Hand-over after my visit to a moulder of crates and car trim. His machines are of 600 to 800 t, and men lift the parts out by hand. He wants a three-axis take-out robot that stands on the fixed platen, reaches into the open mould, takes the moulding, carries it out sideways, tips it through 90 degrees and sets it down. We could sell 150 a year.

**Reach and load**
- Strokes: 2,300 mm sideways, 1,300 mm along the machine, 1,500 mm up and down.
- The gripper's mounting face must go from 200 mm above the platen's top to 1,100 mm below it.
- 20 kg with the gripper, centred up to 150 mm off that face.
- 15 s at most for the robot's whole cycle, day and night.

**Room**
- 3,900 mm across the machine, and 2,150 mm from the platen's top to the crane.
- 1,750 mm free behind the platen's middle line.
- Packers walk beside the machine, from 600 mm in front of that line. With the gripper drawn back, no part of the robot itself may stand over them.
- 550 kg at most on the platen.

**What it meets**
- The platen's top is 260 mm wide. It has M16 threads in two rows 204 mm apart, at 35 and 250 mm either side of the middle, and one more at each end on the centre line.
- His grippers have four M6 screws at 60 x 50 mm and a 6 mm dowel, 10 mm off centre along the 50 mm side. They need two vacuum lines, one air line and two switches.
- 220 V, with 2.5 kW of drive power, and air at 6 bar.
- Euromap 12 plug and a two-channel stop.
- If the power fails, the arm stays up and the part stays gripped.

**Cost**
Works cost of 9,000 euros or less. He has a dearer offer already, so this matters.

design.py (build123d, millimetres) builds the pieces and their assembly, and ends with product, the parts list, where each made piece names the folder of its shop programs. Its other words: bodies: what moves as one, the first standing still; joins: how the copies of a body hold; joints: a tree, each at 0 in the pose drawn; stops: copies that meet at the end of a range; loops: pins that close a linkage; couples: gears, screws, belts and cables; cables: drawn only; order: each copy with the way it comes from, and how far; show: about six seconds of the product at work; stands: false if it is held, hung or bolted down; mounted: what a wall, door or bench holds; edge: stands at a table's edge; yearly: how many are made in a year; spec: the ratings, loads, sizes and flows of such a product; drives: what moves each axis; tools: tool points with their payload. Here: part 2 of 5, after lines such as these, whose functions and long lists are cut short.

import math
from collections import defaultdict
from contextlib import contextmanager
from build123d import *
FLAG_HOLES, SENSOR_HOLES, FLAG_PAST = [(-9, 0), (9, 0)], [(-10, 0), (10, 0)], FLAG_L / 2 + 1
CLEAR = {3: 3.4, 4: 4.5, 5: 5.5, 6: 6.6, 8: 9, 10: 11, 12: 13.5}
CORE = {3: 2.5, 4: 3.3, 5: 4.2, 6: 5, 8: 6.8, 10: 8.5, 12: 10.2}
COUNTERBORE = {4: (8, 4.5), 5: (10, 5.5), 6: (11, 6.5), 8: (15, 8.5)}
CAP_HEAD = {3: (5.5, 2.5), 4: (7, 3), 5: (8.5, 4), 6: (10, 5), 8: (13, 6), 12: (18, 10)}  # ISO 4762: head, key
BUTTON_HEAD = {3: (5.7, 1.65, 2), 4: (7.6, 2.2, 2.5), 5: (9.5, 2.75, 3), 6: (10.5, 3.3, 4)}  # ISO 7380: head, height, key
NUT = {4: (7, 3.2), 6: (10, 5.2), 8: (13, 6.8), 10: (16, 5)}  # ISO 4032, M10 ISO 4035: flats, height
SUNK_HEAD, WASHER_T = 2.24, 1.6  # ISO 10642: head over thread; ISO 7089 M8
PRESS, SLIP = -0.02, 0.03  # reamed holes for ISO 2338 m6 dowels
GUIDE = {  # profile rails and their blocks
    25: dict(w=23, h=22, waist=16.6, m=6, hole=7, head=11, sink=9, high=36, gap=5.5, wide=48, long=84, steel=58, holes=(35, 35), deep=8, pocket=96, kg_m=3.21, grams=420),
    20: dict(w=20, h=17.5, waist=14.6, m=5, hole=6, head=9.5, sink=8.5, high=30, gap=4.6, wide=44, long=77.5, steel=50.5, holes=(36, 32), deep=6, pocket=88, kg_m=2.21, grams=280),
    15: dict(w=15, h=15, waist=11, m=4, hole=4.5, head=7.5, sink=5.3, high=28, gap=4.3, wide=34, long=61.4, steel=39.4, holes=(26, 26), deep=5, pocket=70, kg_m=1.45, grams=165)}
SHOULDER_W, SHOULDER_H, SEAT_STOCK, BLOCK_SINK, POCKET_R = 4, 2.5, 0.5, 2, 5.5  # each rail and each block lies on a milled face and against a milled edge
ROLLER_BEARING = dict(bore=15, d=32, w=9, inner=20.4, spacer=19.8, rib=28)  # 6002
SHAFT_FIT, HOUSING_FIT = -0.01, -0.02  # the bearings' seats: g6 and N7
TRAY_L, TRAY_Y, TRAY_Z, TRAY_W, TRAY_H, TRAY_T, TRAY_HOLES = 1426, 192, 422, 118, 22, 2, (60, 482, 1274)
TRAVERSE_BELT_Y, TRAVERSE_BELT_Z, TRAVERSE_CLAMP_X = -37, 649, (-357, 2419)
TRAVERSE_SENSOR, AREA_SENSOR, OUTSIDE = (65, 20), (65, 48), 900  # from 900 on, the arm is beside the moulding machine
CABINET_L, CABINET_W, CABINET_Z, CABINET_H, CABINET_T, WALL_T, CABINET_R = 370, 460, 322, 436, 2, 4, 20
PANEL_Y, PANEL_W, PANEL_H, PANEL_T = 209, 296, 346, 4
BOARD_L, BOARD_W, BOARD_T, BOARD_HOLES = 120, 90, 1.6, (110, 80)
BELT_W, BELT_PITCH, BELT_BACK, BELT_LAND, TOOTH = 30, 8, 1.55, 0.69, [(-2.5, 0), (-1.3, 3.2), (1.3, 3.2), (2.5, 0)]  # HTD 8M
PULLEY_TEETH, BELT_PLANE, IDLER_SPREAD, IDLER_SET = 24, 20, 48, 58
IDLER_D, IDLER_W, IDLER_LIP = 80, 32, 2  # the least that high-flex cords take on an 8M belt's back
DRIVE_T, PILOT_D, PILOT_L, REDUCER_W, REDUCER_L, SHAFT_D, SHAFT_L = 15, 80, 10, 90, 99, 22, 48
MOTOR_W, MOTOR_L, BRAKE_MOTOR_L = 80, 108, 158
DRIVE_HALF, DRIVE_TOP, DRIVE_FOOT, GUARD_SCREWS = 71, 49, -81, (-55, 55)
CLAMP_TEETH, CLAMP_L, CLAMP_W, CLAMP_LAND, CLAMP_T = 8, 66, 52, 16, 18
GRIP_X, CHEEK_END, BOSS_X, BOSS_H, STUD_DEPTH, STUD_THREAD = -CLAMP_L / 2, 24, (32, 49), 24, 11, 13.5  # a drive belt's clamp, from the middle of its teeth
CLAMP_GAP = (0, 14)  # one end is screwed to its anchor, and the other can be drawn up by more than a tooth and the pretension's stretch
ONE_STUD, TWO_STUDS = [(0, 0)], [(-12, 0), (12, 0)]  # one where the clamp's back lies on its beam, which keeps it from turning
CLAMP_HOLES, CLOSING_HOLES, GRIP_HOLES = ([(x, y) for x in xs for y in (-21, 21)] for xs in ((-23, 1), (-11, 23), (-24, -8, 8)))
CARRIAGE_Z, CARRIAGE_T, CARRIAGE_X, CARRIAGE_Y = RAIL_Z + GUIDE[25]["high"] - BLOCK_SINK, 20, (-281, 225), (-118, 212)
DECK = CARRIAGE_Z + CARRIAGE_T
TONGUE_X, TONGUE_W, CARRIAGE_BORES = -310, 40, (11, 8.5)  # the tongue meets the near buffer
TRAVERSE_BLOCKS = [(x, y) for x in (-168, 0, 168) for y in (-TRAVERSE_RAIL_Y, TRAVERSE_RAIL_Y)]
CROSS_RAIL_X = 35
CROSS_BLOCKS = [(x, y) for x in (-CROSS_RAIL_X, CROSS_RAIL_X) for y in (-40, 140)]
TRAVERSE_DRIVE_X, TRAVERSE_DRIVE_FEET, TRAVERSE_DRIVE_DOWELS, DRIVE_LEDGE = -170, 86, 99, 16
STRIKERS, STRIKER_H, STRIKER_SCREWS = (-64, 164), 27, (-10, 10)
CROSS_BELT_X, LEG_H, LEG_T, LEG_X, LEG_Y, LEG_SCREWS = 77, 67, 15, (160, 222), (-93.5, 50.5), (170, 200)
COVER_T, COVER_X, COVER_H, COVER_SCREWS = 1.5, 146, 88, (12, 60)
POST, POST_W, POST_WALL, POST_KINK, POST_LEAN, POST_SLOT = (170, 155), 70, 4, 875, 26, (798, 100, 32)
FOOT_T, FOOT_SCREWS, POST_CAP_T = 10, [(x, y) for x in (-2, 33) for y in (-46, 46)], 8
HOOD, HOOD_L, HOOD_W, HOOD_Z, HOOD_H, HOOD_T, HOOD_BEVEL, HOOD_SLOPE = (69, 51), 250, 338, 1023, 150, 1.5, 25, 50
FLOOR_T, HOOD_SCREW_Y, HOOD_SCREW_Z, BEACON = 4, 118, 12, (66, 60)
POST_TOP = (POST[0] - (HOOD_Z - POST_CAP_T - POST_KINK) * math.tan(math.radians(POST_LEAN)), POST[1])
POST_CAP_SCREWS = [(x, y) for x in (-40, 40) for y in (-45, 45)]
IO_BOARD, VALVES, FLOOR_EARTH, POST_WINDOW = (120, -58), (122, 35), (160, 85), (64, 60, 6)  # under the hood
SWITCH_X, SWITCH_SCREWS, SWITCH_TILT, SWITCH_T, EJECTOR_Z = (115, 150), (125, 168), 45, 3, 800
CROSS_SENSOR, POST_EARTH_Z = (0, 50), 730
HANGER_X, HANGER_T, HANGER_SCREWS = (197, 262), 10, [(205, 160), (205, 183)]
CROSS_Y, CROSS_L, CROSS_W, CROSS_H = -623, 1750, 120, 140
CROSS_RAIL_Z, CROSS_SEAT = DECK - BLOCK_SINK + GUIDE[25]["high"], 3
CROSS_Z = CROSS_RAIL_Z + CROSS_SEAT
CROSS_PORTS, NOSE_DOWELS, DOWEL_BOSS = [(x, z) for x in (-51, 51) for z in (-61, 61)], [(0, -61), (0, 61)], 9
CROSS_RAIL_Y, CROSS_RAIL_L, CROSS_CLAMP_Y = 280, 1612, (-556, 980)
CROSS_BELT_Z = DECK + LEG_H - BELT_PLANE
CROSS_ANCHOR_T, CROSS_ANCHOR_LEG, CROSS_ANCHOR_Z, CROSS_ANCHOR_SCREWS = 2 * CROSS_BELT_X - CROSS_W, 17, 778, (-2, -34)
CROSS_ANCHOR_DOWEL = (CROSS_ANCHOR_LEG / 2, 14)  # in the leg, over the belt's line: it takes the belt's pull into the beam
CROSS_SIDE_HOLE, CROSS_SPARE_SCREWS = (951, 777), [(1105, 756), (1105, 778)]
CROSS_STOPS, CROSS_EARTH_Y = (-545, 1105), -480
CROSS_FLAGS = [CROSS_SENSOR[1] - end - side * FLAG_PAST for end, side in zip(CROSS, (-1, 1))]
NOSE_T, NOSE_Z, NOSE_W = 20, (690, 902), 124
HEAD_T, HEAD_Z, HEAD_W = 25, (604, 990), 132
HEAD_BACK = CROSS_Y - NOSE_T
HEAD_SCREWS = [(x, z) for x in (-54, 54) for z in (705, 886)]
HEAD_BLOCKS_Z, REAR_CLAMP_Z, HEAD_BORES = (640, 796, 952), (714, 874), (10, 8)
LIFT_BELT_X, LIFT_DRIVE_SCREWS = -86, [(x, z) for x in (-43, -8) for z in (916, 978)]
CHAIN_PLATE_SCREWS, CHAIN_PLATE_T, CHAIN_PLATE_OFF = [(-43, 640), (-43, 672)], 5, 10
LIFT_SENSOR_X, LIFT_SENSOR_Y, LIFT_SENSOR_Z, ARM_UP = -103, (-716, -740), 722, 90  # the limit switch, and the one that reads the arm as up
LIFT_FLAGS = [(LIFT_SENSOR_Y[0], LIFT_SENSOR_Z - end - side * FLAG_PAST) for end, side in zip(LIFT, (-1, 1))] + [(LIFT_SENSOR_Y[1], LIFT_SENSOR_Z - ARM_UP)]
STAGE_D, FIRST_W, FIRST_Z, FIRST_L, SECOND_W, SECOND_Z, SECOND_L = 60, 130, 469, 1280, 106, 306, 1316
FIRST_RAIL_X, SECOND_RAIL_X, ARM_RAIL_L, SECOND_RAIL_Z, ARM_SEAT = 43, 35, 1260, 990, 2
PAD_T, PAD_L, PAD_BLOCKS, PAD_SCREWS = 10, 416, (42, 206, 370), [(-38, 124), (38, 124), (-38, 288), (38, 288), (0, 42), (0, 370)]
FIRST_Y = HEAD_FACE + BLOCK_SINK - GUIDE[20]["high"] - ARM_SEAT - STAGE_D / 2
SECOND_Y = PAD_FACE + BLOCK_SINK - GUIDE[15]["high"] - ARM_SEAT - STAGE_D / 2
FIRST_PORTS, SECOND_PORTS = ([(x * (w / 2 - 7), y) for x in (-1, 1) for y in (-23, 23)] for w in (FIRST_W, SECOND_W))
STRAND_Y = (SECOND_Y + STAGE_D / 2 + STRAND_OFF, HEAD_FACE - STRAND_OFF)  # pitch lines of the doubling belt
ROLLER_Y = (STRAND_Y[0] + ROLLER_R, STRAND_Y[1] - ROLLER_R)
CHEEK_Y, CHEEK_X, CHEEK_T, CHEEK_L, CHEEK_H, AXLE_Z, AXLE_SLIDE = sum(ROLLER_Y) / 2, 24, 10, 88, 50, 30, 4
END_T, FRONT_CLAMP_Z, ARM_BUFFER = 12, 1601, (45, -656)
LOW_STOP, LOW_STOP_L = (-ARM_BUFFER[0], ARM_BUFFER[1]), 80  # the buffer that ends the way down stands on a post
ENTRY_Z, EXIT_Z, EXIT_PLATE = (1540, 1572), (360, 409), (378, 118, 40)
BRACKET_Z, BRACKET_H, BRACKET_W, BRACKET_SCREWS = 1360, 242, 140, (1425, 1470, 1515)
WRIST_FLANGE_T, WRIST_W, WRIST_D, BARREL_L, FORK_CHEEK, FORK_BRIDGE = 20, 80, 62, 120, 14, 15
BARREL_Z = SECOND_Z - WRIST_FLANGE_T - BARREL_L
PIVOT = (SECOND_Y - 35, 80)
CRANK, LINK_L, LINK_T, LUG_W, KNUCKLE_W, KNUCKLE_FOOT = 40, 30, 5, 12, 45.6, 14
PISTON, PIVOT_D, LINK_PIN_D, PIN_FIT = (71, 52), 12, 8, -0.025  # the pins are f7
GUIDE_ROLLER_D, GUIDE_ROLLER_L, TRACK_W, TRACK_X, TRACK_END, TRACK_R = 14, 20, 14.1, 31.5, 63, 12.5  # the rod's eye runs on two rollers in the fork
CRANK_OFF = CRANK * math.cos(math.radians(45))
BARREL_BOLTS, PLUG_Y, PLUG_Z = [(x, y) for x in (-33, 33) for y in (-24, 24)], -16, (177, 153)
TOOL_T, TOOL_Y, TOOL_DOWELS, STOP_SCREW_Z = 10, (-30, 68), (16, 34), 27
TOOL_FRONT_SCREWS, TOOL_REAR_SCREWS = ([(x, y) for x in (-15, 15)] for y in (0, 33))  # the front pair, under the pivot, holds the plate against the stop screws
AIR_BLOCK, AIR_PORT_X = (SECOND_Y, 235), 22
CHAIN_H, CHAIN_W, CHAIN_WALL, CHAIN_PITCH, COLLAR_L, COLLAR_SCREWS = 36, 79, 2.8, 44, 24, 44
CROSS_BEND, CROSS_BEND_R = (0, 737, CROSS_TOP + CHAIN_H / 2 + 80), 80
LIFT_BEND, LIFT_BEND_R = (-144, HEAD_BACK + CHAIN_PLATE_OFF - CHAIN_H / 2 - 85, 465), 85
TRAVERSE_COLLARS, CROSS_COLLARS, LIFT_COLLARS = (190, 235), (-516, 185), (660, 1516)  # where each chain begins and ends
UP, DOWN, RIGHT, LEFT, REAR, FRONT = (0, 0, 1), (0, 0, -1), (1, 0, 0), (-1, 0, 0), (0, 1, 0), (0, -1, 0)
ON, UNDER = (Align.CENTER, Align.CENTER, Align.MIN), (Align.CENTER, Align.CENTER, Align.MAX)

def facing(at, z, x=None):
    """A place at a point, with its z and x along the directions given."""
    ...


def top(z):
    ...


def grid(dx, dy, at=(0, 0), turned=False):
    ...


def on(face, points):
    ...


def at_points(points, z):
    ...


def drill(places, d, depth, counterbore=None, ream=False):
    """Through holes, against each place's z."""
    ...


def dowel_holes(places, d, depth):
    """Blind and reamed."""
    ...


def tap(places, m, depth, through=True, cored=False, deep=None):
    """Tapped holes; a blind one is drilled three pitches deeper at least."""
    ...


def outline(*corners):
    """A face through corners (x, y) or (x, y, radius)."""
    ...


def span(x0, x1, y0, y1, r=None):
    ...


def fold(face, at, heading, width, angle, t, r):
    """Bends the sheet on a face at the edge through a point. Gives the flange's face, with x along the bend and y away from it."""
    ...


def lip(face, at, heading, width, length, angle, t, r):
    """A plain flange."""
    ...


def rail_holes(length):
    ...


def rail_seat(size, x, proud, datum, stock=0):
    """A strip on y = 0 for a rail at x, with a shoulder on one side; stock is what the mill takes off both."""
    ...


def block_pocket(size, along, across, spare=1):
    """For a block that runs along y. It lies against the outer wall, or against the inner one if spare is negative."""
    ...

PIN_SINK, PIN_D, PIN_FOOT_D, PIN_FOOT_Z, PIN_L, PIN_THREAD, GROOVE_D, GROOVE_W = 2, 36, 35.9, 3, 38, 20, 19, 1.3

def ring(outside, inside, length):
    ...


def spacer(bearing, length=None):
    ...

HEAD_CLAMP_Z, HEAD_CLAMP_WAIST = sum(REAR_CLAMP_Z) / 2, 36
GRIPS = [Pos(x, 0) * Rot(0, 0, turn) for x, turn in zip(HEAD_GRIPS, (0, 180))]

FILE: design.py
def make_strand_cap():
    with BuildPart() as cap:
        extrude(span(-CLAMP_L / 2, CLAMP_L / 2, -CLAMP_W / 2, CLAMP_W / 2, 2), 5)
        tap(on(top(5), CLOSING_HOLES), 4, 5)
    return cap.part


# ================================================================ carriage
def block_holes(size, blocks, turned=False):
    return [p for at in blocks for p in grid(*GUIDE[size]["holes"], at, turned)]


DRIVE_SEAT_Y = TRAVERSE_BELT_Y + BELT_PLANE + DRIVE_T / 2
DRIVE_FEET, DRIVE_DOWELS = ([(TRAVERSE_DRIVE_X + side * a, DRIVE_SEAT_Y) for side in (-1, 1)] for a in (TRAVERSE_DRIVE_FEET, TRAVERSE_DRIVE_DOWELS))


def make_carriage_plate():
    upper, (x0, x1), (y0, y1), y = top(CARRIAGE_T), CARRIAGE_X, CARRIAGE_Y, TRAVERSE_BELT_Y
    wide, narrow, seat = IDLER_SPREAD + IDLER_D / 2 + 3, DRIVE_HALF + 6, y + BELT_PLANE
    window = [(wide, y - 20, 5.5), (wide, seat - 2, 5.5), (narrow, seat - 2, 3), (narrow, seat + DRIVE_T + 15, 5.5)]
    below = lambda points: at_points([(*p, 0) for p in points], DOWN)
    with BuildPart() as plate:
        with BuildSketch():
            add(outline((x0, y0, 5), (x1, y0, 5), (x1, y1, 5), (x0, y1, 5), (x0, y + TONGUE_W / 2, 8), (TONGUE_X, y + TONGUE_W / 2, 5), (TONGUE_X, y - TONGUE_W / 2, 5), (x0, y - TONGUE_W / 2, 8)))
            with Locations((TRAVERSE_DRIVE_X, 0)):  # window for the idlers and their plate
                add(outline(*window, *[(-a, b, r) for a, b, r in window[::-1]]), mode=Mode.SUBTRACT)
            with Locations((POST[0] - 1, POST[1])):  # cable way into the post
                RectangleRounded(52, 60, 6, mode=Mode.SUBTRACT)
        extrude(amount=CARRIAGE_T)
        for a, b in TRAVERSE_BLOCKS:
            extrude(Rot(0, 0, 90) * block_pocket(25, -a, b), BLOCK_SINK, mode=Mode.SUBTRACT)
        for a, b in CROSS_BLOCKS:
            extrude(upper * block_pocket(25, b, a), -BLOCK_SINK, mode=Mode.SUBTRACT)
        drill(on(upper, block_holes(25, TRAVERSE_BLOCKS)), CLEAR[6], CARRIAGE_T, CARRIAGE_BORES)
        drill(below(block_holes(25, CROSS_BLOCKS) + [(a, b) for a in LEG_SCREWS for b in LEG_Y]), CLEAR[6], CARRIAGE_T, CARRIAGE_BORES)
        drill(on(upper, DRIVE_DOWELS), 6 + PRESS, CARRIAGE_T, ream=True)
        tap(on(upper, DRIVE_FEET), 8, CARRIAGE_T)
        tap(on(upper, [(0, a + b) for a in STRIKERS for b in STRIKER_SCREWS]) + on(upper * Pos(*POST), FOOT_SCREWS), 6, 14, through=False)
        tap(below(HANGER_SCREWS), 5, 14, through=False)
        tap(on(upper * Pos(*CROSS_SENSOR) * Rot(0, 0, 90), SENSOR_HOLES), 3, 8, through=False)
        tap(below([(at[0] + a, at[1]) for at in (TRAVERSE_SENSOR, AREA_SENSOR) for a, _ in SENSOR_HOLES]), 3, 8, through=False)
        tap(at_points([(a, y0, CARRIAGE_T / 2) for a in SWITCH_SCREWS], FRONT), 4, 9, through=False)
    return plate.part


def make_striker():  # meets a buffer of the crosswise beam
    with BuildPart() as striker:
        extrude(span(-20, 20, -10, 10, 2), STRIKER_H)
        drill(on(top(STRIKER_H), [(x, 0) for x in STRIKER_SCREWS]), CLEAR[6], STRIKER_H, COUNTERBORE[6])
    return striker.part


def make_drive_leg():  # carries the crosswise drive, under its cover
    length = LEG_X[1] - LEG_X[0]
    with BuildPart() as leg:
        Box(length, LEG_H, LEG_T, align=(Align.MIN, Align.MIN, Align.CENTER))
        for y, way in ((0, FRONT), (LEG_H, REAR)):
            tap(at_points([(x - LEG_X[0], y, 0) for x in LEG_SCREWS], way), 6, 16, through=False)
        tap(at_points([(length, y, 0) for y in COVER_SCREWS], RIGHT), 4, 9, through=False)
    return leg.part


def slanted_slots(start, rise, pitch, count, width):
    """A row of vents along x, each from start to start + rise."""
    with BuildSketch() as slots:
        with Locations(*[(start[0] + rise[0] / 2 + k * pitch, start[1] + rise[1] / 2) for k in range(count)]):
            SlotCenterToCenter(math.hypot(*rise), width, rotation=math.degrees(math.atan2(rise[1], rise[0])))
    return slots.sketch


def make_drive_cover():
    half, height, r = (LEG_Y[1] - LEG_Y[0] + LEG_T) / 2 + 0.5, COVER_H, 2
    with BuildPart() as cover:
        with BuildSketch():
            Rectangle(2 * half, height, align=(Align.CENTER, Align.MIN))
            add(slanted_slots((-49, 19), (14, 53), 11.5, 9, 2.5), mode=Mode.SUBTRACT)
            with Locations(*[(side * (LEG_Y[1] - LEG_Y[0]) / 2, z - 1) for side in (-1, 1) for z in COVER_SCREWS]):
                Circle(CLEAR[4] / 2, mode=Mode.SUBTRACT)
        extrude(amount=COVER_T)
        for side in (1, -1):
            lip(Pos(), (side * half, height / 2), 90 - 90 * side, height, LEG_X[1] - COVER_X - r, -90, COVER_T, r)
    return cover.part


SWITCH_KNEE, SWITCH_UP = 22, 51  # the bend above the plate's underside, and the switches along the slope


def make_switch_bracket():
    x0, x1, t = SWITCH_X[0] - 18, SWITCH_SCREWS[1] + 8, SWITCH_T
    middle = (x0 + x1) / 2
    with BuildPart() as bracket:
        with BuildSketch():
            add(span(x0, x1, 0, SWITCH_KNEE))
            with Locations(*[(x, CARRIAGE_T / 2) for x in SWITCH_SCREWS]):
                Circle(CLEAR[4] / 2, mode=Mode.SUBTRACT)
        extrude(amount=t)
        slope = fold(Pos(), (middle, SWITCH_KNEE), 90, x1 - x0, SWITCH_TILT, t, t)
        with BuildSketch(Plane(slope)):
            Rectangle(x1 - x0, SWITCH_UP + 16, align=(Align.CENTER, Align.MIN))
            with Locations(*[(x - middle, SWITCH_UP) for x in SWITCH_X]):
                Circle(6, mode=Mode.SUBTRACT)
                with Locations((-10, -10), (10, 10)):
                    Circle(CLEAR[3] / 2, mode=Mode.SUBTRACT)
        extrude(amount=t)
    return bracket.part


def make_chain_hanger():
    with BuildPart() as hanger:
        extrude(span(*HANGER_X, TRAY_Y - 49, TRAY_Y + 49, 4), HANGER_T)
        drill(at_points([(*p, 0) for p in HANGER_SCREWS], DOWN), CLEAR[5], HANGER_T, COUNTERBORE[5])
        tap(at_points([(TRAVERSE_COLLARS[1] + COLLAR_L / 2, TRAY_Y + y, 0) for y in (-COLLAR_SCREWS, COLLAR_SCREWS)], DOWN), 4, HANGER_T)
    return hanger.part


POST_L = POST_KINK - DECK - FOOT_T
NECK_L = (HOOD_Z - POST_CAP_T - POST_KINK) / math.cos(math.radians(POST_LEAN))
EJECTOR_HOLES = [(0, -18), (0, 18)]


def post_tube(length, start, end):
    """Square tube along z, with its ends mitred about y."""
    with BuildSketch(Plane.XY.offset(-POST_W)) as section:
        RectangleRounded(POST_W, POST_W, 2 * POST_WALL)
        RectangleRounded(POST_W - 2 * POST_WALL, POST_W - 2 * POST_WALL, POST_WALL, mode=Mode.SUBTRACT)
    extrude(section.sketch, length + 2 * POST_W)
    split(bisect_by=Plane(Rot(0, -start, 0)), keep=Keep.TOP)
    split(bisect_by=Plane(top(length) * Rot(0, -end, 0)), keep=Keep.BOTTOM)


def make_post():
    foot = DECK + FOOT_T
    with BuildPart() as post:
        post_tube(POST_L, 0, POST_LEAN / 2)
        with BuildSketch(Plane.XZ):  # way out for the air tubes
            with Locations((0, POST_SLOT[0] - foot)):
                SlotOverall(*POST_SLOT[1:], rotation=90)
        extrude(amount=POST_W, mode=Mode.SUBTRACT)
        tap(at_points([(POST_W / 2, y, EJECTOR_Z + z - foot) for y, z in EJECTOR_HOLES], RIGHT), 4, POST_WALL)
        tap([facing((0, POST_W / 2, POST_EARTH_Z - foot), REAR)], 4, POST_WALL)
    return post.part


def make_post_neck():
    with BuildPart() as neck:
        post_tube(NECK_L, -POST_LEAN / 2, -POST_LEAN)
    return neck.part


def make_post_foot():
    with BuildPart() as foot:
        with BuildSketch():
            RectangleRounded(POST_W + 16, POST_W + 42, 3)
            RectangleRounded(56, 60, 6, mode=Mode.SUBTRACT)
        extrude(amount=FOOT_T)
        drill(on(top(FOOT_T), FOOT_SCREWS), CLEAR[6], FOOT_T)
    return foot.part


def make_post_cap():
    with BuildPart() as cap:
        with BuildSketch():
            RectangleRounded(100, 110, 5)
            RectangleRounded(*POST_WINDOW, mode=Mode.SUBTRACT)
        extrude(amount=POST_CAP_T)
        tap(on(top(POST_CAP_T), POST_CAP_SCREWS), 6, POST_CAP_T)
    return cap.part


VALVE_HOLES = grid(100, 40)


def make_hood_floor():
    t, half, length = FLOOR_T, HOOD_L / 2 - HOOD_T - 2 * FLOOR_T, HOOD_W - 2 * HOOD_T - 2
    face = top(t) * Pos(-HOOD[0], -HOOD[1])
    with BuildPart() as floor:
        with BuildSketch():
            Rectangle(2 * half, length)
            with Locations((POST_TOP[0] - HOOD[0], POST_TOP[1] - HOOD[1])):
                RectangleRounded(*POST_WINDOW, mode=Mode.SUBTRACT)
                with Locations(*POST_CAP_SCREWS):
                    Circle(CLEAR[6] / 2, mode=Mode.SUBTRACT)
        extrude(amount=t)
        for side in (1, -1):
            lip(Pos(), (side * half, 0), 90 - 90 * side, length, 16, 90, t, t)
            tap(at_points([(side * (half + 2 * t), y, HOOD_SCREW_Z) for y in (-HOOD_SCREW_Y, HOOD_SCREW_Y)], (side, 0, 0)), 4, t)
        tap(on(face, [(x, CROSS_COLLARS[1] + COLLAR_L / 2) for x in (-COLLAR_SCREWS, COLLAR_SCREWS)] + [FLOOR_EARTH]) + on(face * Pos(*VALVES), VALVE_HOLES), 4, t)
        tap(on(face, grid(*BOARD_HOLES, IO_BOARD)), 3, t)
    return floor.part


BEACON_HOLES = [(22 * math.cos(math.radians(a)), 22 * math.sin(math.radians(a))) for a in (90, 210, 330)]


def make_hood():
    """The origin is on the inside of its top."""
    t, r, slope = HOOD_T, HOOD_T, math.radians(HOOD_SLOPE)
    first, second = r * math.tan(slope / 2), r * math.tan(math.pi / 4 - slope / 2)
    a, b = HOOD_L / 2 - t, HOOD_W / 2 - t
    run = HOOD_BEVEL / math.cos(slope) - first - second
    wall = HOOD_H - t - HOOD_BEVEL * math.tan(slope) - second
    with BuildPart() as hood:
        with BuildSketch():
            Rectangle(2 * (a - HOOD_BEVEL - first), 2 * (b - HOOD_BEVEL - first))
            with Locations((BEACON[0] - HOOD[0], BEACON[1] - HOOD[1])):
                Circle(7, mode=Mode.SUBTRACT)
                with Locations(*BEACON_HOLES):
                    Circle(CLEAR[4] / 2, mode=Mode.SUBTRACT)
        extrude(amount=t)
        for heading, out, along in ((0, a, b), (180, a, b), (90, b, a), (270, b, a)):
            reach, narrow, wide = out - HOOD_BEVEL - first, along - HOOD_BEVEL - first, along - 0.4
            bevel = fold(Pos(), (reach * math.cos(math.radians(heading)), reach * math.sin(math.radians(heading))), heading, 2 * narrow, -HOOD_SLOPE, t, r)
            extrude(bevel * outline((-narrow, 0), (narrow, 0), (wide, run), (-wide, run)), t)
            side = fold(bevel, (0, run), 90, 2 * wide, HOOD_SLOPE - 90, t, r)
            with BuildSketch(Plane(side)):
                Rectangle(2 * wide, wall, align=(Align.CENTER, Align.MIN))
                if heading in (0, 180):
                    add(slanted_slots((-149, wall - 101), (41, 71), 19.5, 14, 4), mode=Mode.SUBTRACT)
                    with Locations((-HOOD_SCREW_Y, wall - HOOD_SCREW_Z), (HOOD_SCREW_Y, wall - HOOD_SCREW_Z)):
                        Circle(CLEAR[4] / 2, mode=Mode.SUBTRACT)
                if heading == 90:  # gate for the chain
                    with Locations((CROSS_BEND[0] - HOOD[0], wall)):
                        RectangleRounded(CHAIN_W + 4, 2 * (FLOOR_T + CHAIN_H + 3), 3, mode=Mode.SUBTRACT)
            extrude(amount=t)
    return hood.part


# ================================================================ extruded beams
def tube_section(w, h, walls, ports, core, boss, seats, grooves=(), ribs=(), dowels=()):
    """A hollow section with a screw port in each corner. walls: at the sides, at -y, at +y; ribs thicken the sides for screws."""
    side, low, high = walls
    x, y0, y1, bx, by = w / 2 - side, low - h / 2, h / 2 - high, w / 2 - boss, h / 2 - boss
    half = [(bx, y0, 2), (bx, -by, 3), (x, -by, 2), (x, by, 2), (bx, by, 3), (bx, y1, 2)]
    with BuildSketch() as section:
        RectangleRounded(w, h, 3)
        add(outline(*half, *[(-a, b, r) for a, b, r in half[::-1]]), mode=Mode.SUBTRACT)
        with Locations(*ports):
            Circle(core / 2, mode=Mode.SUBTRACT)
        add(seats)
        for at in dowels:
            with Locations(at):
                RectangleRounded(2 * DOWEL_BOSS, 2 * DOWEL_BOSS, 4)
        for y in ribs:
            with Locations((-x, y), (x, y)):
                RectangleRounded(2 * (SIDE_RIB - side), 24, 3)
        for y in grooves:
            with Locations((-w / 2, y), (w / 2, y)):
                Rectangle(1.6, 3, mode=Mode.SUBTRACT)
    return section.sketch


CROSS_WALLS, FIRST_WALLS, SECOND_WALLS, SIDE_RIB = (6, 10, 6), (4, 7, 8), (4, 4, 7), 10


def cross_section(stock=0):
    seats = [Rot(0, 0, 180) * Pos(0, CROSS_H / 2) * rail_seat(25, side * CROSS_RAIL_X, CROSS_SEAT, side, stock) for side in (-1, 1)]
    return tube_section(CROSS_W, CROSS_H, CROSS_WALLS, CROSS_PORTS, CORE[8], 17.5, seats, (-35, -2), [CROSS_ANCHOR_Z - CROSS_Z - CROSS_H / 2], NOSE_DOWELS)


def first_section(stock=0):
    seats = [Pos(0, STAGE_D / 2) * rail_seat(20, side * FIRST_RAIL_X, ARM_SEAT, -side, stock) for side in (-1, 1)]
    return tube_section(FIRST_W, STAGE_D, FIRST_WALLS, FIRST_PORTS, CORE[6], 13.5, seats)


def second_section(stock=0):
    seats = [Pos(0, STAGE_D / 2) * rail_seat(15, side * SECOND_RAIL_X, ARM_SEAT, side, stock) for side in (-1, 1)]
    return tube_section(SECOND_W, STAGE_D, SECOND_WALLS, SECOND_PORTS, CORE[6], 13.5, seats)


def tap_ports(ports, m, length):
    tap(at_points([(*p, 0) for p in ports], DOWN) + on(top(length), ports), m, 3 * m, through=False, cored=True)


STOP_W, STOP_H, STOP_T, STOP_BUFFER, STOP_HOLES = 92, 30, 36, -17, grid(2 * CROSS_RAIL_X, 18)
CROSS_ANCHOR_Y = [y + side * (BOSS_X[1] + gap) for y, gap, side in zip(CROSS_CLAMP_Y, CLAMP_GAP, (-1, 1))]
CROSS_DOWELS = [(y + side * CROSS_ANCHOR_DOWEL[0], CROSS_BELT_Z + CROSS_ANCHOR_DOWEL[1]) for y, side in zip(CROSS_ANCHOR_Y, (-1, 1))]
NOSE_DOWEL_L = 50
NOSE_DOWEL_OUT = (NOSE_DOWEL_L - NOSE_T) / 2  # into the beam, and into the head plate


def make_cross_beam():
    """Lies along z, from its rear end to its nose, with y up."""
    along, low, high = lambda y: CROSS_Y + CROSS_L - y, -CROSS_H / 2, CROSS_H / 2
    with BuildPart() as beam:
        extrude(cross_section(), CROSS_L)
        tap_ports(CROSS_PORTS, 8, CROSS_L)
        dowel_holes(on(top(CROSS_L), NOSE_DOWELS), 10 + SLIP, NOSE_DOWEL_OUT + 3)
        seats = [(x, CROSS_RAIL_Y + y) for y in rail_holes(CROSS_RAIL_L) for x in (-CROSS_RAIL_X, CROSS_RAIL_X)] + [(x, y + a) for y in CROSS_STOPS for x, a in STOP_HOLES]
        tap(at_points([(x, low - CROSS_SEAT, along(y)) for x, y in seats], FRONT), 6, CROSS_WALLS[1] + CROSS_SEAT)
        tap(at_points([(0, low, along(y + a)) for y in CROSS_FLAGS for a, _ in FLAG_HOLES], FRONT), 4, 9, through=False)
        screws = [(x, CROSS_COLLARS[0] + COLLAR_L / 2) for x in (-COLLAR_SCREWS, COLLAR_SCREWS)] + [(CROSS_PORTS[0][0], CROSS_EARTH_Y)]
        tap(at_points([(x, high, along(y)) for x, y in screws], REAR), 4, 11, through=False)
        tap(at_points([(CROSS_W / 2, CROSS_ANCHOR_Z - CROSS_Z + low, along(y + side * a)) for y, side in zip(CROSS_ANCHOR_Y, (-1, 1)) for a in CROSS_ANCHOR_SCREWS], RIGHT), 8, SIDE_RIB)
        drill(at_points([(CROSS_W / 2, z - CROSS_Z + low, along(y)) for y, z in CROSS_DOWELS], RIGHT), 8 + SLIP, CROSS_WALLS[0], ream=True)
        tap(at_points([(CROSS_W / 2, z - CROSS_Z + low, along(y)) for y, z in CROSS_SPARE_SCREWS], RIGHT), 6, SIDE_RIB)
        drill([facing((CROSS_W / 2, CROSS_SIDE_HOLE[1] - CROSS_Z + low, along(CROSS_SIDE_HOLE[0])), RIGHT)], 16, SIDE_RIB)
    return beam.part


def make_first_stage():
    with BuildPart() as stage:
        extrude(first_section(), FIRST_L)
        tap_ports(FIRST_PORTS, 6, FIRST_L)
        tap(at_points([(x, STAGE_D / 2 + ARM_SEAT, FIRST_L / 2 + z) for z in rail_holes(ARM_RAIL_L) for x in (-FIRST_RAIL_X, FIRST_RAIL_X)], REAR), 5, FIRST_WALLS[2] + ARM_SEAT)
        tap(at_points([(-FIRST_W / 2, y - FIRST_Y, z + a - FIRST_Z) for y, z in LIFT_FLAGS for a, _ in FLAG_HOLES], LEFT), 4, FIRST_WALLS[0])
        tap(at_points([(x, -STAGE_D / 2, z) for x, z in PAD_SCREWS], FRONT), 6, FIRST_WALLS[1])
    return stage.part


EXIT_SCREWS, CABLE_HOLE = grid(24, EXIT_PLATE[1] - 14), 24


def make_second_stage():
    side, front, back = SECOND_WALLS
    clamp = [(y, FRONT_CLAMP_Z + x - SECOND_Z) for x, y in CLAMP_HOLES]
    with BuildPart() as stage:
        extrude(second_section(), SECOND_L)
        tap_ports(SECOND_PORTS, 6, SECOND_L)
        tap(at_points([(x, STAGE_D / 2 + ARM_SEAT, SECOND_RAIL_Z + z - SECOND_Z) for z in rail_holes(ARM_RAIL_L) for x in (-SECOND_RAIL_X, SECOND_RAIL_X)], REAR), 4, back + ARM_SEAT)
        drill(at_points([(x, STAGE_D / 2, z) for x, z in clamp], REAR), CLEAR[5], back)
        drill(at_points([(x, -STAGE_D / 2, z) for x, z in clamp + grid(42, 0, (0, 1545 - SECOND_Z))[::2] + [(0, 1532 - SECOND_Z)]], FRONT), 10, front)  # for the key
        drill(at_points([(-SECOND_W / 2, 0, z - SECOND_Z) for z in ENTRY_Z], LEFT) + at_points([(SECOND_W / 2, 0, z - SECOND_Z) for z in EXIT_Z], RIGHT), CABLE_HOLE, side)
        tap(at_points([(-SECOND_W / 2, 0, z - SECOND_Z) for z in BRACKET_SCREWS], LEFT), 4, side)
        tap(at_points([(SECOND_W / 2, y, EXIT_PLATE[0] + z - SECOND_Z) for y, z in EXIT_SCREWS], RIGHT), 4, side)
    return stage.part


def lid(w, h, ports, m):
    with BuildPart() as plate:
        with BuildSketch():
            RectangleRounded(w, h, 3)
            with Locations(*ports):
                Circle(CLEAR[m] / 2, mode=Mode.SUBTRACT)
        extrude(amount=2)
    return plate.part


def make_cross_lid():
    return lid(CROSS_W, CROSS_H, CROSS_PORTS, 8)


def make_stage_lid():
    return lid(SECOND_W, STAGE_D, SECOND_PORTS, 6)


# ================================================================ crosswise beam's fittings and head
def make_cross_anchor():
    """Screwed to the beam's side; the origin is on its leg's inner face, level with the belt, and +x is away from the clamp."""
    head, leg = CROSS_ANCHOR_Z - CROSS_BELT_Z, CROSS_ANCHOR_LEG
    with BuildPart() as anchor:
        extrude(outline((0, -15, 2), (leg, -15, 2), (leg, head + 14, 2), (-48, head + 14, 2), (-48, head - 13, 2), (0, head - 13, 6)), CROSS_ANCHOR_T / 2, both=True)
        drill(on(top(CROSS_ANCHOR_T / 2), [(x, head) for x in CROSS_ANCHOR_SCREWS]), CLEAR[8], CROSS_ANCHOR_T)
        drill([Pos(*CROSS_ANCHOR_DOWEL, CROSS_ANCHOR_T / 2)], 8 + PRESS, CROSS_ANCHOR_T, ream=True)
        drill([facing((leg, 0, 0), RIGHT)], CLEAR[8], leg)
    return anchor.part


def make_cross_stop():
    """Hangs on the rails' seats; the buffer looks along +z."""
    with BuildPart() as stop:
        extrude(span(-STOP_W / 2, STOP_W / 2, -STOP_H, 0, 2), STOP_T / 2, both=True)
        drill(at_points([(x, -STOP_H, z) for x, z in STOP_HOLES], FRONT), CLEAR[6], STOP_H, COUNTERBORE[6])
        tap([Pos(0, STOP_BUFFER, STOP_T / 2)], 6, 12, through=False)
    return stop.part


def make_nose_plate():
    middle = CROSS_Z + CROSS_H / 2
    with BuildPart() as plate:
        with BuildSketch():
            add(span(-NOSE_W / 2, NOSE_W / 2, NOSE_Z[0] - middle, NOSE_Z[1] - middle, 2))
            with Locations((0, CROSS_H / 2 + 31), (0, -CROSS_H / 2 - 36)):  # notches for the key of the belt's clamps
                RectangleRounded(60, 60, 7.5, mode=Mode.SUBTRACT)
        extrude(amount=NOSE_T)
        drill(on(top(NOSE_T), CROSS_PORTS), CLEAR[8], NOSE_T, COUNTERBORE[8])
        drill(on(top(NOSE_T), [(x, z - middle) for x, z in HEAD_SCREWS]), CLEAR[8], NOSE_T)
        drill(on(top(NOSE_T), NOSE_DOWELS), 10 + PRESS, NOSE_T, ream=True)
    return plate.part


HEAD_BLOCKS = [(x, z) for x in (-FIRST_RAIL_X, FIRST_RAIL_X) for z in HEAD_BLOCKS_Z]


def make_head_plate():
    """Its back, toward the beam, is on top; y runs up from its lower edge."""
    back = top(HEAD_T) * Pos(0, -HEAD_Z[0])
    seen = lambda points: on(back, [(-x, z) for x, z in points])
    with BuildPart() as plate:
        extrude(span(-HEAD_W / 2, HEAD_W / 2, 0, HEAD_Z[1] - HEAD_Z[0], 2), HEAD_T)
        for x, z in HEAD_BLOCKS:
            extrude(block_pocket(20, z - HEAD_Z[0], x, spare=-10), BLOCK_SINK, mode=Mode.SUBTRACT)
        drill(seen(block_holes(20, HEAD_BLOCKS, turned=True)), CLEAR[5], HEAD_T, HEAD_BORES)
        drill(seen([(p.position.Y, HEAD_CLAMP_Z + p.position.X) for at in GRIPS for p in on(at, CLAMP_HOLES)]), CLEAR[5], HEAD_T, HEAD_BORES)
        dowel_holes(seen([(x, CROSS_Z + CROSS_H / 2 + z) for x, z in NOSE_DOWELS]), 10 + SLIP, NOSE_DOWEL_OUT + 3)
        tap(seen(HEAD_SCREWS + LIFT_DRIVE_SCREWS), 8, 17, through=False)
        tap(seen(CHAIN_PLATE_SCREWS), 6, 17, through=False)
    return plate.part

CHAIN_PLATE_AT = (0, HEAD_BACK + CHAIN_PLATE_OFF + CHAIN_PLATE_T, LIFT_COLLARS[0] - COLLAR_L / 2)


def make_chain_plate():  # carries the arm's chain on the head, and on its flange the lift's two switches
    (_, back, z), t, wide = CHAIN_PLATE_AT, CHAIN_PLATE_T, 44
    left, edge, middle = LIFT_BEND[0] - 52, LIFT_SENSOR_X - 2 * t, LIFT_SENSOR_Z - z
    with BuildPart() as plate:
        with BuildSketch():
            add(outline((left, -20, 4), (-28, -20, 4), (-28, 36, 4), (edge, 36, 4), (edge, middle + wide / 2), (edge - 30, middle + wide / 2, 4), (left, 20, 4)))
            with Locations(*[(x, b - z) for x, b in CHAIN_PLATE_SCREWS]):
                Circle(CLEAR[6] / 2, mode=Mode.SUBTRACT)
        extrude(amount=t)
        lip(Pos(), (edge, middle), 0, wide, back - LIFT_SENSOR_Y[1] + 12 - 2 * t, 90, t, t)
        tap(on(top(t), [(LIFT_BEND[0] + x, 0) for x in (-COLLAR_SCREWS, COLLAR_SCREWS)]), 4, t)
        tap(at_points([(LIFT_SENSOR_X, middle + a, back - y) for y in LIFT_SENSOR_Y for a, _ in SENSOR_HOLES], RIGHT), 3, t)
    return plate.part


# ================================================================ arm
PAD_BLOCKS_AT = [(x, z) for x in (-SECOND_RAIL_X, SECOND_RAIL_X) for z in PAD_BLOCKS]
LIFT_STUDS = [(LIFT_BELT_X, HEAD_BACK - BELT_PLANE + y) for y, _ in TWO_STUDS]
CHEEK_SCREWS = grid(2 * CHEEK_X, 24, (0, CHEEK_Y))


def make_block_pad():
    with BuildPart() as pad:
        extrude(span(-SECOND_W / 2 - 2, SECOND_W / 2 + 2, 0, PAD_L, 2), PAD_T)
        for x, z in PAD_BLOCKS_AT:
            extrude(top(PAD_T) * block_pocket(15, z, x), -BLOCK_SINK, mode=Mode.SUBTRACT)
        drill(at_points([(*p, 0) for p in block_holes(15, PAD_BLOCKS_AT)], DOWN), CLEAR[4], PAD_T, COUNTERBORE[4])
        drill(on(top(PAD_T), PAD_SCREWS), CLEAR[6], PAD_T, COUNTERBORE[6])
    return pad.part


def make_stage_end():
    """Closes the first stage at either end, and carries the rollers, the buffers and the lifting belt's end."""
    face, rear, ear = top(END_T) * Pos(0, -FIRST_Y), LIFT_STUDS[1][1] + 10 - FIRST_Y, LIFT_BELT_X - 11
    with BuildPart() as plate:
        with BuildSketch():
            add(outline((-FIRST_W / 2, -STAGE_D / 2, 3), (FIRST_W / 2, -STAGE_D / 2, 3), (FIRST_W / 2, rear, 3), (ear, rear, 3), (ear, 40, 3), (-FIRST_W / 2, 20, 8)))
            with Locations((0, STRAND_Y[1] + 1 - FIRST_Y)):  # way for the doubling belt
                RectangleRounded(BELT_W + 10, 13, 5.5, mode=Mode.SUBTRACT)
        extrude(amount=END_T)
        drill(on(top(END_T), FIRST_PORTS), CLEAR[6], END_T)
        drill(on(face, CHEEK_SCREWS), CLEAR[5], END_T)
        drill(on(face, LIFT_STUDS), CLEAR[8], END_T)
        tap(on(face, [ARM_BUFFER, LOW_STOP]), 6, END_T)
    return plate.part


AXLE_AT = [y - CHEEK_Y for y in ROLLER_Y]


def make_roller_cheek():
    half = CHEEK_L / 2
    with BuildPart() as cheek:
        with BuildSketch():
            add(outline((-half, 0), (half, 0), (half, CHEEK_H - 9), (half - 9, CHEEK_H), (9 - half, CHEEK_H), (-half, CHEEK_H - 9)))
            with Locations(*[(x, AXLE_Z) for x in AXLE_AT]):  # the axles slide to tighten the belt
                SlotCenterToCenter(AXLE_SLIDE, ROLLER_BEARING["bore"] + 0.1, rotation=90, mode=Mode.SUBTRACT)
        extrude(amount=CHEEK_T / 2, both=True)
        drill(at_points([(x, CHEEK_H, 0) for x in AXLE_AT], REAR), CLEAR[5], CHEEK_H - AXLE_Z - 8)
        tap(at_points([(y - CHEEK_Y, 0, 0) for _, y in CHEEK_SCREWS[:2]], FRONT), 5, 12, through=False)
    return cheek.part


AXLE_D, AXLE_L = ROLLER_BEARING["bore"] + SHAFT_FIT, 2 * CHEEK_X + CHEEK_T + 2
COLLAR_W = CHEEK_X - CHEEK_T / 2 - IDLER_W / 2 + IDLER_LIP - 0.05


def make_roller_axle():
    with BuildPart() as axle:
        Cylinder(AXLE_D / 2, AXLE_L)
        chamfer(axle.edges().filter_by(GeomType.CIRCLE), 0.6)
        tap(at_points([(AXLE_D / 2, 0, z) for z in (-CHEEK_X, CHEEK_X)], RIGHT), 5, AXLE_D)
    return axle.part


def make_roller_collar():  # between cheek and inner ring
    return spacer(ROLLER_BEARING, COLLAR_W)


BRACKET_BACK = LIFT_BEND[1] - LIFT_BEND_R + CHAIN_H / 2
BRACKET_COLLAR = [(LIFT_BEND[0] + x + SECOND_W / 2, LIFT_COLLARS[1] - COLLAR_L / 2 - BRACKET_Z) for x in (-COLLAR_SCREWS, COLLAR_SCREWS)]


def bracket_face(right):
    return outline((-BRACKET_W, 0), (right, 0), (right, BRACKET_H), (-BRACKET_W, BRACKET_H, 70))


def make_chain_bracket():
    """Behind the chain, with a flange on the second stage; the origin is on the stage's side."""
    t, high = 3, BRACKET_SCREWS[-1] + 10 - BRACKET_Z
    with BuildPart() as bracket:
        with BuildSketch():
            add(bracket_face(-2 * t))
            add(span(-2 * t - 4, 0, high, BRACKET_H), mode=Mode.SUBTRACT)
            with Locations(*BRACKET_COLLAR):
                Circle(CLEAR[4] / 2, mode=Mode.SUBTRACT)
        extrude(amount=-t)
        flange = fold(top(-t), (-2 * t, high / 2), 0, high, 90, t, t)
        with BuildSketch(Plane(flange)):
            Rectangle(high, CHAIN_H - t - 1, align=(Align.CENTER, Align.MIN))
            with Locations(*[(high / 2 + BRACKET_Z - z, BRACKET_BACK - SECOND_Y - t) for z in BRACKET_SCREWS]):
                Circle(CLEAR[4] / 2, mode=Mode.SUBTRACT)
        extrude(amount=t)
    return bracket.part


def make_chain_cover():
    middle = LIFT_BEND[0] + SECOND_W / 2
    with BuildPart() as cover:
        with BuildSketch():
            add(bracket_face(-2))
            with Locations(*BRACKET_COLLAR):
                Circle(CLEAR[4] / 2, mode=Mode.SUBTRACT)
            for k in range(6):  # vents over the cables' turn
                with Locations((-32, 170 + 11 * k)):
                    SlotOverall(28, 4, mode=Mode.SUBTRACT)
                with Locations((-88 + k * k * 0.6, 168 + 11 * k)):
                    SlotOverall(56 - k * k * 1.1, 3, rotation=8, mode=Mode.SUBTRACT)
            for k in range(5):  # a zigzag of vents down the chain
                for side in (-1, 1):
                    with Locations((middle, 22 + 22 * k + 5.5 * side)):
                        SlotOverall(20, 2.5, rotation=20 * side, mode=Mode.SUBTRACT)
        extrude(amount=2)
    return cover.part


def make_exit_plate():
    with BuildPart() as plate:
        with BuildSketch():
            RectangleRounded(EXIT_PLATE[2], EXIT_PLATE[1], 2)
            with Locations(*EXIT_SCREWS):
                Circle(CLEAR[4] / 2, mode=Mode.SUBTRACT)
            with Locations((0, EXIT_Z[1] - EXIT_PLATE[0])):  # both openings clear their grommets
                Circle(CABLE_HOLE / 2 + 2, mode=Mode.SUBTRACT)
            with Locations((0, EXIT_Z[0] - EXIT_PLATE[0])):
                SlotOverall(44, CABLE_HOLE + 4, rotation=90, mode=Mode.SUBTRACT)
        extrude(amount=2)
    return plate.part


# ================================================================ wrist
def make_wrist_flange():
    with BuildPart() as flange:
        with BuildSketch():
            Rectangle(SECOND_W + 8, STAGE_D + 10)
            chamfer(vertices(), 4)
        extrude(amount=WRIST_FLANGE_T)
        drill(at_points([(*p, 0) for p in SECOND_PORTS], DOWN), CLEAR[6], WRIST_FLANGE_T, COUNTERBORE[6])
        drill(on(top(WRIST_FLANGE_T), BARREL_BOLTS), CLEAR[6], WRIST_FLANGE_T, COUNTERBORE[6])
    return flange.part


FORK_H, FORK_FRONT = BARREL_Z - PIVOT[1], SECOND_Y - WRIST_D / 2 - PIVOT[0]
STOP_SCREW_X, ROD_Y = WRIST_W / 2 - FORK_CHEEK / 2, SECOND_Y - PIVOT[0]
FORK_TAPS = {13: at_points([(x, FORK_FRONT, STOP_SCREW_Z) for x in (-STOP_SCREW_X, STOP_SCREW_X)], FRONT), 19: on(Pos(0, ROD_Y, FORK_H), BARREL_BOLTS)}  # M6, by depth


def make_wrist_fork():
    """The origin is on the pivot, which lies along x."""
    rear, heel, boss, inner = FORK_FRONT + WRIST_D, ROD_Y + 14, KNUCKLE_FOOT - 1, WRIST_W - 2 * FORK_CHEEK
    with BuildPart() as fork:
        with BuildSketch(Plane.YZ):
            add(outline((FORK_FRONT, FORK_H), (FORK_FRONT, boss, 8), (-boss, boss, 8.9), (-boss, -boss, 12), (heel, -boss, 3), (heel, 18, 20), (rear, 70, 20), (rear, FORK_H)))
        extrude(amount=WRIST_W / 2, both=True)
        with BuildSketch(Plane.XZ):
            add(outline((-inner / 2, -2 * boss), (inner / 2, -2 * boss), (inner / 2, FORK_H - FORK_BRIDGE, 10), (-inner / 2, FORK_H - FORK_BRIDGE, 10)))
        extrude(amount=WRIST_W, both=True, mode=Mode.SUBTRACT)
        with BuildSketch(Plane.XZ.offset(-ROD_Y)):  # the rollers' tracks, which take the links' side thrust
            with Locations((TRACK_X - TRACK_R, 0), (TRACK_R - TRACK_X, 0)):
                SlotCenterToCenter(2 * TRACK_END, 2 * TRACK_R, rotation=90)
        extrude(amount=TRACK_W / 2, both=True, mode=Mode.SUBTRACT)
        drill([facing((WRIST_W / 2, 0, 0), RIGHT)], 18, WRIST_W, ream=True)
        drill([Pos(0, ROD_Y, FORK_H)], 25, FORK_BRIDGE)
        for depth, places in FORK_TAPS.items():
            tap(places, 6, depth, through=False)
        tap([facing((WRIST_W / 2, ROD_Y + PLUG_Y, PLUG_Z[1] - PIVOT[1]), RIGHT)], 4, 6, through=False)
    return fork.part


def make_knuckle():
    """Hub, crank and foot; the pivot lies along z, and x points to the rear."""
    with BuildPart() as knuckle:
        extrude(outline((-12, -KNUCKLE_FOOT, 2), (40, -KNUCKLE_FOOT, 2), (40, 30, 8), (30, 41, 8), (-12, 4, 10)), KNUCKLE_W / 2, both=True)
        for side in (1, -1):
            extrude(top(side * LUG_W / 2) * outline((12, -2, 6), (50, -2), (50, 50), (-20, 50), (-20, 12), (12, 12, 7)), KNUCKLE_W, dir=(0, 0, side), mode=Mode.SUBTRACT)
        drill([top(KNUCKLE_W / 2)], PIVOT_D, KNUCKLE_W, ream=True)
        drill([Pos(CRANK_OFF, CRANK_OFF, LUG_W / 2)], 10, LUG_W, ream=True)
        tap(at_points([(y, -KNUCKLE_FOOT, x) for x, y in TOOL_REAR_SCREWS], FRONT), 5, 12)
        tap(at_points([(y, -KNUCKLE_FOOT, x) for x, y in TOOL_FRONT_SCREWS], FRONT), 5, 9)
        tap([facing((0, -KNUCKLE_FOOT, 0), FRONT)], 5, 9)  # a set screw bears on the pivot pin's flat
        dowel_holes(at_points([(y, -KNUCKLE_FOOT, 0) for y in TOOL_DOWELS], FRONT), 5 + PRESS, 11)
    return knuckle.part


def make_link():
    with BuildPart() as link:
        with BuildSketch():
            SlotCenterToCenter(LINK_L, 16)
        extrude(amount=LINK_T)
        drill(on(top(LINK_T), [(-LINK_L / 2, 0), (LINK_L / 2, 0)]), LINK_PIN_D, LINK_T, ream=True)
    return link.part


def make_tool_plate():
    """The tool face is at z = 0, and y = 0 is under the pivot."""
    (y0, y1), half = TOOL_Y, WRIST_W / 2
    with BuildPart() as plate:
        extrude(outline((-half, y0, 3), (-20, y0, 3), (-20, y0 + 12, 8), (20, y0 + 12, 8), (20, y0, 3), (half, y0, 3), (half, y1, 2), (-half, y1, 2)), 35)
        extrude(top(TOOL_T) * span(-WRIST_W, WRIST_W, 2 * y0, y1 - TOOL_T), 35, mode=Mode.SUBTRACT)
        drill(at_points([(*p, 0) for p in TOOL_FRONT_SCREWS + TOOL_REAR_SCREWS], DOWN), CLEAR[5], TOOL_T, COUNTERBORE[5])
        tap(on(top(TOOL_T), grid(60, 50, (0, 15))), 6, TOOL_T)  # the gripper's screws and dowel
        drill([Pos(0, 5, TOOL_T)], 6, TOOL_T, ream=True)
        drill(on(top(TOOL_T), [(0, y) for y in TOOL_DOWELS]), 5 + SLIP, TOOL_T, ream=True)
    return plate.part


AIR_L, AIR_W, AIR_TOP, AIR_FOOT, AIR_PORTS, AIR_SCREWS = 38, 54, 13, -21, (-15, 15, 0), [(-17, -14), (17, -14)]


def make_air_block():
    """Two vacuum circuits and one of pressure, in at the top and out to the gripper; it lies on z = 0, with y up."""
    with BuildPart() as block:
        extrude(span(-AIR_W / 2, AIR_W / 2, AIR_FOOT, AIR_TOP, 3), AIR_L)
        drill(on(top(AIR_L), AIR_SCREWS), CLEAR[5], AIR_L)
        for places, depth in ((on(top(AIR_L), [(x, 0) for x in AIR_PORTS]), AIR_L - AIR_PORT_X + 7), (at_points([(x, AIR_TOP, AIR_PORT_X) for x in AIR_PORTS], REAR), AIR_TOP)):
            tap(places, 6, 7, through=False, deep=depth)
    return block.part


# ================================================================ bought pieces: fasteners and bearings
def revolved(*corners):
    with BuildSketch(Plane.XZ) as profile:
        add(outline(*corners))
    revolve(profile.sketch, Axis.Z)


def hexagon(flats, z, height, mode=Mode.ADD):
    with BuildSketch(Plane.XY.offset(z)) as section:
        RegularPolygon(flats / 2, 6, major_radius=False)
    extrude(section.sketch, height, mode=mode)


def rod(d, z0, z1, mode=Mode.ADD):
    with Locations(top(z0)):
        Cylinder(d / 2, z1 - z0, align=ON, mode=mode)


def bore(places, d, depth):
    with Locations(*places):
        Cylinder(d / 2, depth, align=UNDER, mode=Mode.SUBTRACT)


def shank(m, length):
    return (m / 2, 0), (m / 2, m / 10 - length), (0.4 * m, -length), (0, -length)


def make_cap_screw(m, length):
    head, key = CAP_HEAD[m]
    with BuildPart() as screw:
        revolved((0, m), (head / 2 - m / 12, m), (head / 2, 0.9 * m), (head / 2, 0), *shank(m, length))
        hexagon(key, m, -0.55 * m, Mode.SUBTRACT)
    return screw.part


def make_button_screw(m, length):
    head, height, key = BUTTON_HEAD[m]
    with BuildPart() as screw:
        revolved((0, height), (0.25 * head, height), (0.42 * head, 0.6 * height), (head / 2, 0.15 * height), (head / 2, 0), *shank(m, length))
        hexagon(key, height, -0.6 * height, Mode.SUBTRACT)
    return screw.part


def make_sunk_screw(m, length):
    head = SUNK_HEAD * m
    with BuildPart() as screw:
        revolved((0, 0), (head / 2, 0), (m / 2, (m - head) / 2), *shank(m, length)[1:])
        hexagon(BUTTON_HEAD[m][2], 0, -0.5 * m, Mode.SUBTRACT)
    return screw.part


def make_stud(m, length):
    with BuildPart() as stud:
        revolved((0, 0), (0.4 * m, 0), (m / 2, -m / 10), *shank(m, length)[1:])
    return stud.part


def make_stop_screw():
    with BuildPart() as screw:
        revolved((0, 0), *shank(6, 25))
        hexagon(10, 0, 4)
    return screw.part


def make_set_screw(m, length):
    with BuildPart() as screw:
        revolved((0, 0), *shank(m, length))
        hexagon(m / 2, 0, -0.6 * m, Mode.SUBTRACT)
    return screw.part


def nut(m, flats, height):
    with BuildPart() as part:
        hexagon(flats, 0, height)
        rod(m, 0, height, Mode.SUBTRACT)
    return part.part


def make_nut(m):
    return nut(m, *NUT[m])


def make_spring_washer():
    with BuildPart() as washer:
        add(ring(21.1, 12.2, 2.5))
        Box(12, 1, 2.5, align=(Align.MIN, Align.CENTER, Align.MIN), mode=Mode.SUBTRACT)
    return washer.part


def make_dowel(d, length):
    with BuildPart() as dowel:
        rod(d, 0, length)
        chamfer(dowel.edges().filter_by(GeomType.CIRCLE), d / 10)
    return dowel.part


LINK_PIN_L, E_CLIP_X, E_CLIP_T, PIVOT_FLAT = 27, LUG_W / 2 + LINK_T + 0.1, 0.9, 5.25


def make_pivot_pin():  # its flat takes the set screw
    with BuildPart() as pin:
        add(top(-WRIST_W / 2) * make_dowel(PIVOT_D + PIN_FIT, WRIST_W))
        with Locations(facing((0, -PIVOT_FLAT, 0), FRONT)):
            Box(PIVOT_D, 10, 2, align=ON, mode=Mode.SUBTRACT)
    return pin.part


def make_link_pin():  # with two grooves for DIN 6799 size 7
    r = (LINK_PIN_D + PIN_FIT) / 2
    half = [(0, LINK_PIN_L / 2), (r - 0.4, LINK_PIN_L / 2), (r, LINK_PIN_L / 2 - 0.4), (r, E_CLIP_X + 0.94), (3.5, E_CLIP_X + 0.94), (3.5, E_CLIP_X), (r, E_CLIP_X)]
    with BuildPart() as pin:
        revolved(*half, *[(x, -z) for x, z in half[::-1]])
    return pin.part


def make_e_clip():
    with BuildPart() as clip:
        with BuildSketch():
            Circle(7)
            Circle(3.5, mode=Mode.SUBTRACT)
            add(span(0, 8, -2.9, 2.9), mode=Mode.SUBTRACT)
        extrude(amount=E_CLIP_T)
    return clip.part


def make_circlip():
    with BuildPart() as clip:
        with BuildSketch():
            with Locations((0, 0.55)):
                Circle(11.55)
            add(span(-6, 6, -13.4, -7, 1.5))
            Circle(GROOVE_D / 2, mode=Mode.SUBTRACT)
            add(span(-1.8, 1.8, -14, 0), mode=Mode.SUBTRACT)
            with Locations((-3.9, -11.2), (3.9, -11.2)):
                Circle(1, mode=Mode.SUBTRACT)
        extrude(amount=1.2)
    return clip.part


def make_inner_ring(bearing):
    return ring(bearing["inner"], bearing["bore"], bearing["w"])


def make_outer_ring(bearing):
    return ring(bearing["d"], bearing["inner"] + 0.1, bearing["w"])


def make_flanged_bush():
    with BuildPart() as bush:
        revolved((6.02, 3), (12, 3), (12, 0), (9.02, 0), (9.02, -8.6), (8.6, -9), (6.02, -9))
    return bush.part


def make_wrapped_bush():
    return ring(10.04, 8.04, LUG_W)


def make_buffer(d, height):
    with BuildPart() as buffer:
        revolved((0, height), (d / 2, height, 2), (d / 2, 0), *shank(6, 10))
    return buffer.part


def make_panel_standoff():
    return nut(4, 7, CABINET_W / 2 - CABINET_T - PANEL_Y - PANEL_T)


BOARD_LIFT = 10


def make_standoff(m, flats, length, stud):
    with BuildPart() as standoff:
        hexagon(flats, 0, length)
        rod(m, -stud, 0)
        bore([top(length)], m, 2 * m)
    return standoff.part


# ================================================================ bought pieces: guides
def rail_section(size, play=0):
    g = GUIDE[size]
    w, n, h = g["w"] / 2 + play, g["waist"] / 2 + play, g["h"]
    half = [(w, 0), (w, 0.45 * h + play), (n, 0.58 * h + play), (n, 0.68 * h - play), (w, 0.8 * h - play), (w, 0.95 * h + play), (w - 0.05 * h, h + play)]
    return outline(*half, *[(-y, z) for y, z in half[::-1]])


def make_rail(size, length):
    """Lies along x on z = 0."""
    g = GUIDE[size]
    holes = on(top(g["h"]), [(x, 0) for x in rail_holes(length)])
    with BuildPart() as rail:
        extrude(Plane.YZ * rail_section(size), length / 2, both=True)
        bore(holes, g["hole"], g["h"])
        bore(holes, g["head"], g["sink"])
    return rail.part


def block_slice(size, x0, x1, inset):
    g = GUIDE[size]
    with BuildSketch(Plane.YZ.offset(x0)) as section:
        add(span(inset - g["wide"] / 2, g["wide"] / 2 - inset, g["gap"], g["high"] - inset, 0.5))
        add(rail_section(size, 0.03), mode=Mode.SUBTRACT)
    extrude(section.sketch, x1 - x0)


def ball_returns(size, mode):
    g = GUIDE[size]
    with Locations(*at_points([(0, side * (g["wide"] + g["w"]) / 4, g["gap"] + 6) for side in (-1, 1)], RIGHT)):
        Cylinder(2, g["steel"], mode=mode)


def block_threads(size):
    return on(top(GUIDE[size]["high"]), grid(*GUIDE[size]["holes"]))


def make_block(size):
    """The origin is under it, on the face that the rail lies on."""
    g = GUIDE[size]
    with BuildPart() as block:
        block_slice(size, -g["steel"] / 2, g["steel"] / 2, 0)
        ball_returns(size, Mode.SUBTRACT)
        bore(block_threads(size), g["m"], g["deep"])
    return block.part


WIPER_T, PORT_BOSS, NIPPLE_THREAD = 3, 1.5, (5, 4)


def grease_port(size, side):
    g = GUIDE[size]
    return facing((side * g["long"] / 2, 0, (g["h"] + g["high"]) / 2), (side, 0, 0))


NIPPLE_SEAT = grease_port(25, 1) * top(PORT_BOSS)


def make_block_caps(size):
    """The two end caps, with the return tubes between them."""
    g = GUIDE[size]
    with BuildPart() as caps:
        block_slice(size, WIPER_T - g["long"] / 2, -g["steel"] / 2, 0.5)
        block_slice(size, g["steel"] / 2, g["long"] / 2 - WIPER_T, 0.5)
        ball_returns(size, Mode.ADD)
    return caps.part


def make_block_seals(size):
    """The two end wipers, with the strips that run under the block."""
    g = GUIDE[size]
    with BuildPart() as seals:
        for side in (-1, 1):
            block_slice(size, side * (g["long"] / 2 - WIPER_T), side * g["long"] / 2, 1)
            with Locations(Pos(0, side * (g["w"] / 2 + 2), g["gap"])):
                Box(g["long"], 3.5, 0.8, align=UNDER)
            with Locations(grease_port(size, side)):
                Cylinder(size / 7, PORT_BOSS, align=ON)
        if size == 25:
            bore([NIPPLE_SEAT], *NIPPLE_THREAD)
    return seals.part


def make_grease_nipple():
    with BuildPart() as nipple:
        revolved((0, 0), (2.2, 0), (2.2, 6), (3.25, 7.5), (3.25, 8.5), (1.5, 11), (0, 11))
        hexagon(7, 0, 4)
        rod(NIPPLE_THREAD[0], -NIPPLE_THREAD[1], 0)
    return nipple.part


# ================================================================ bought pieces: drives, all in a drive's own frame
REDUCER_Z, MOTOR_Z, MOTOR_FLANGE_T, KEY_Z, KEY_L = -DRIVE_T, -DRIVE_T - REDUCER_L, 8, 17, 28
GEAR_D, GEAR_Z = 64, (REDUCER_Z - 58, REDUCER_Z - 8)
CLAMP_SCREW = facing((14.5, 4, MOTOR_Z + 20), REAR)
PLUGS = [(-14, -MOTOR_W / 2 - 11, MOTOR_Z - 36), (14, -MOTOR_W / 2 - 11, MOTOR_Z - 72)]  # where the power and the encoder cable enter
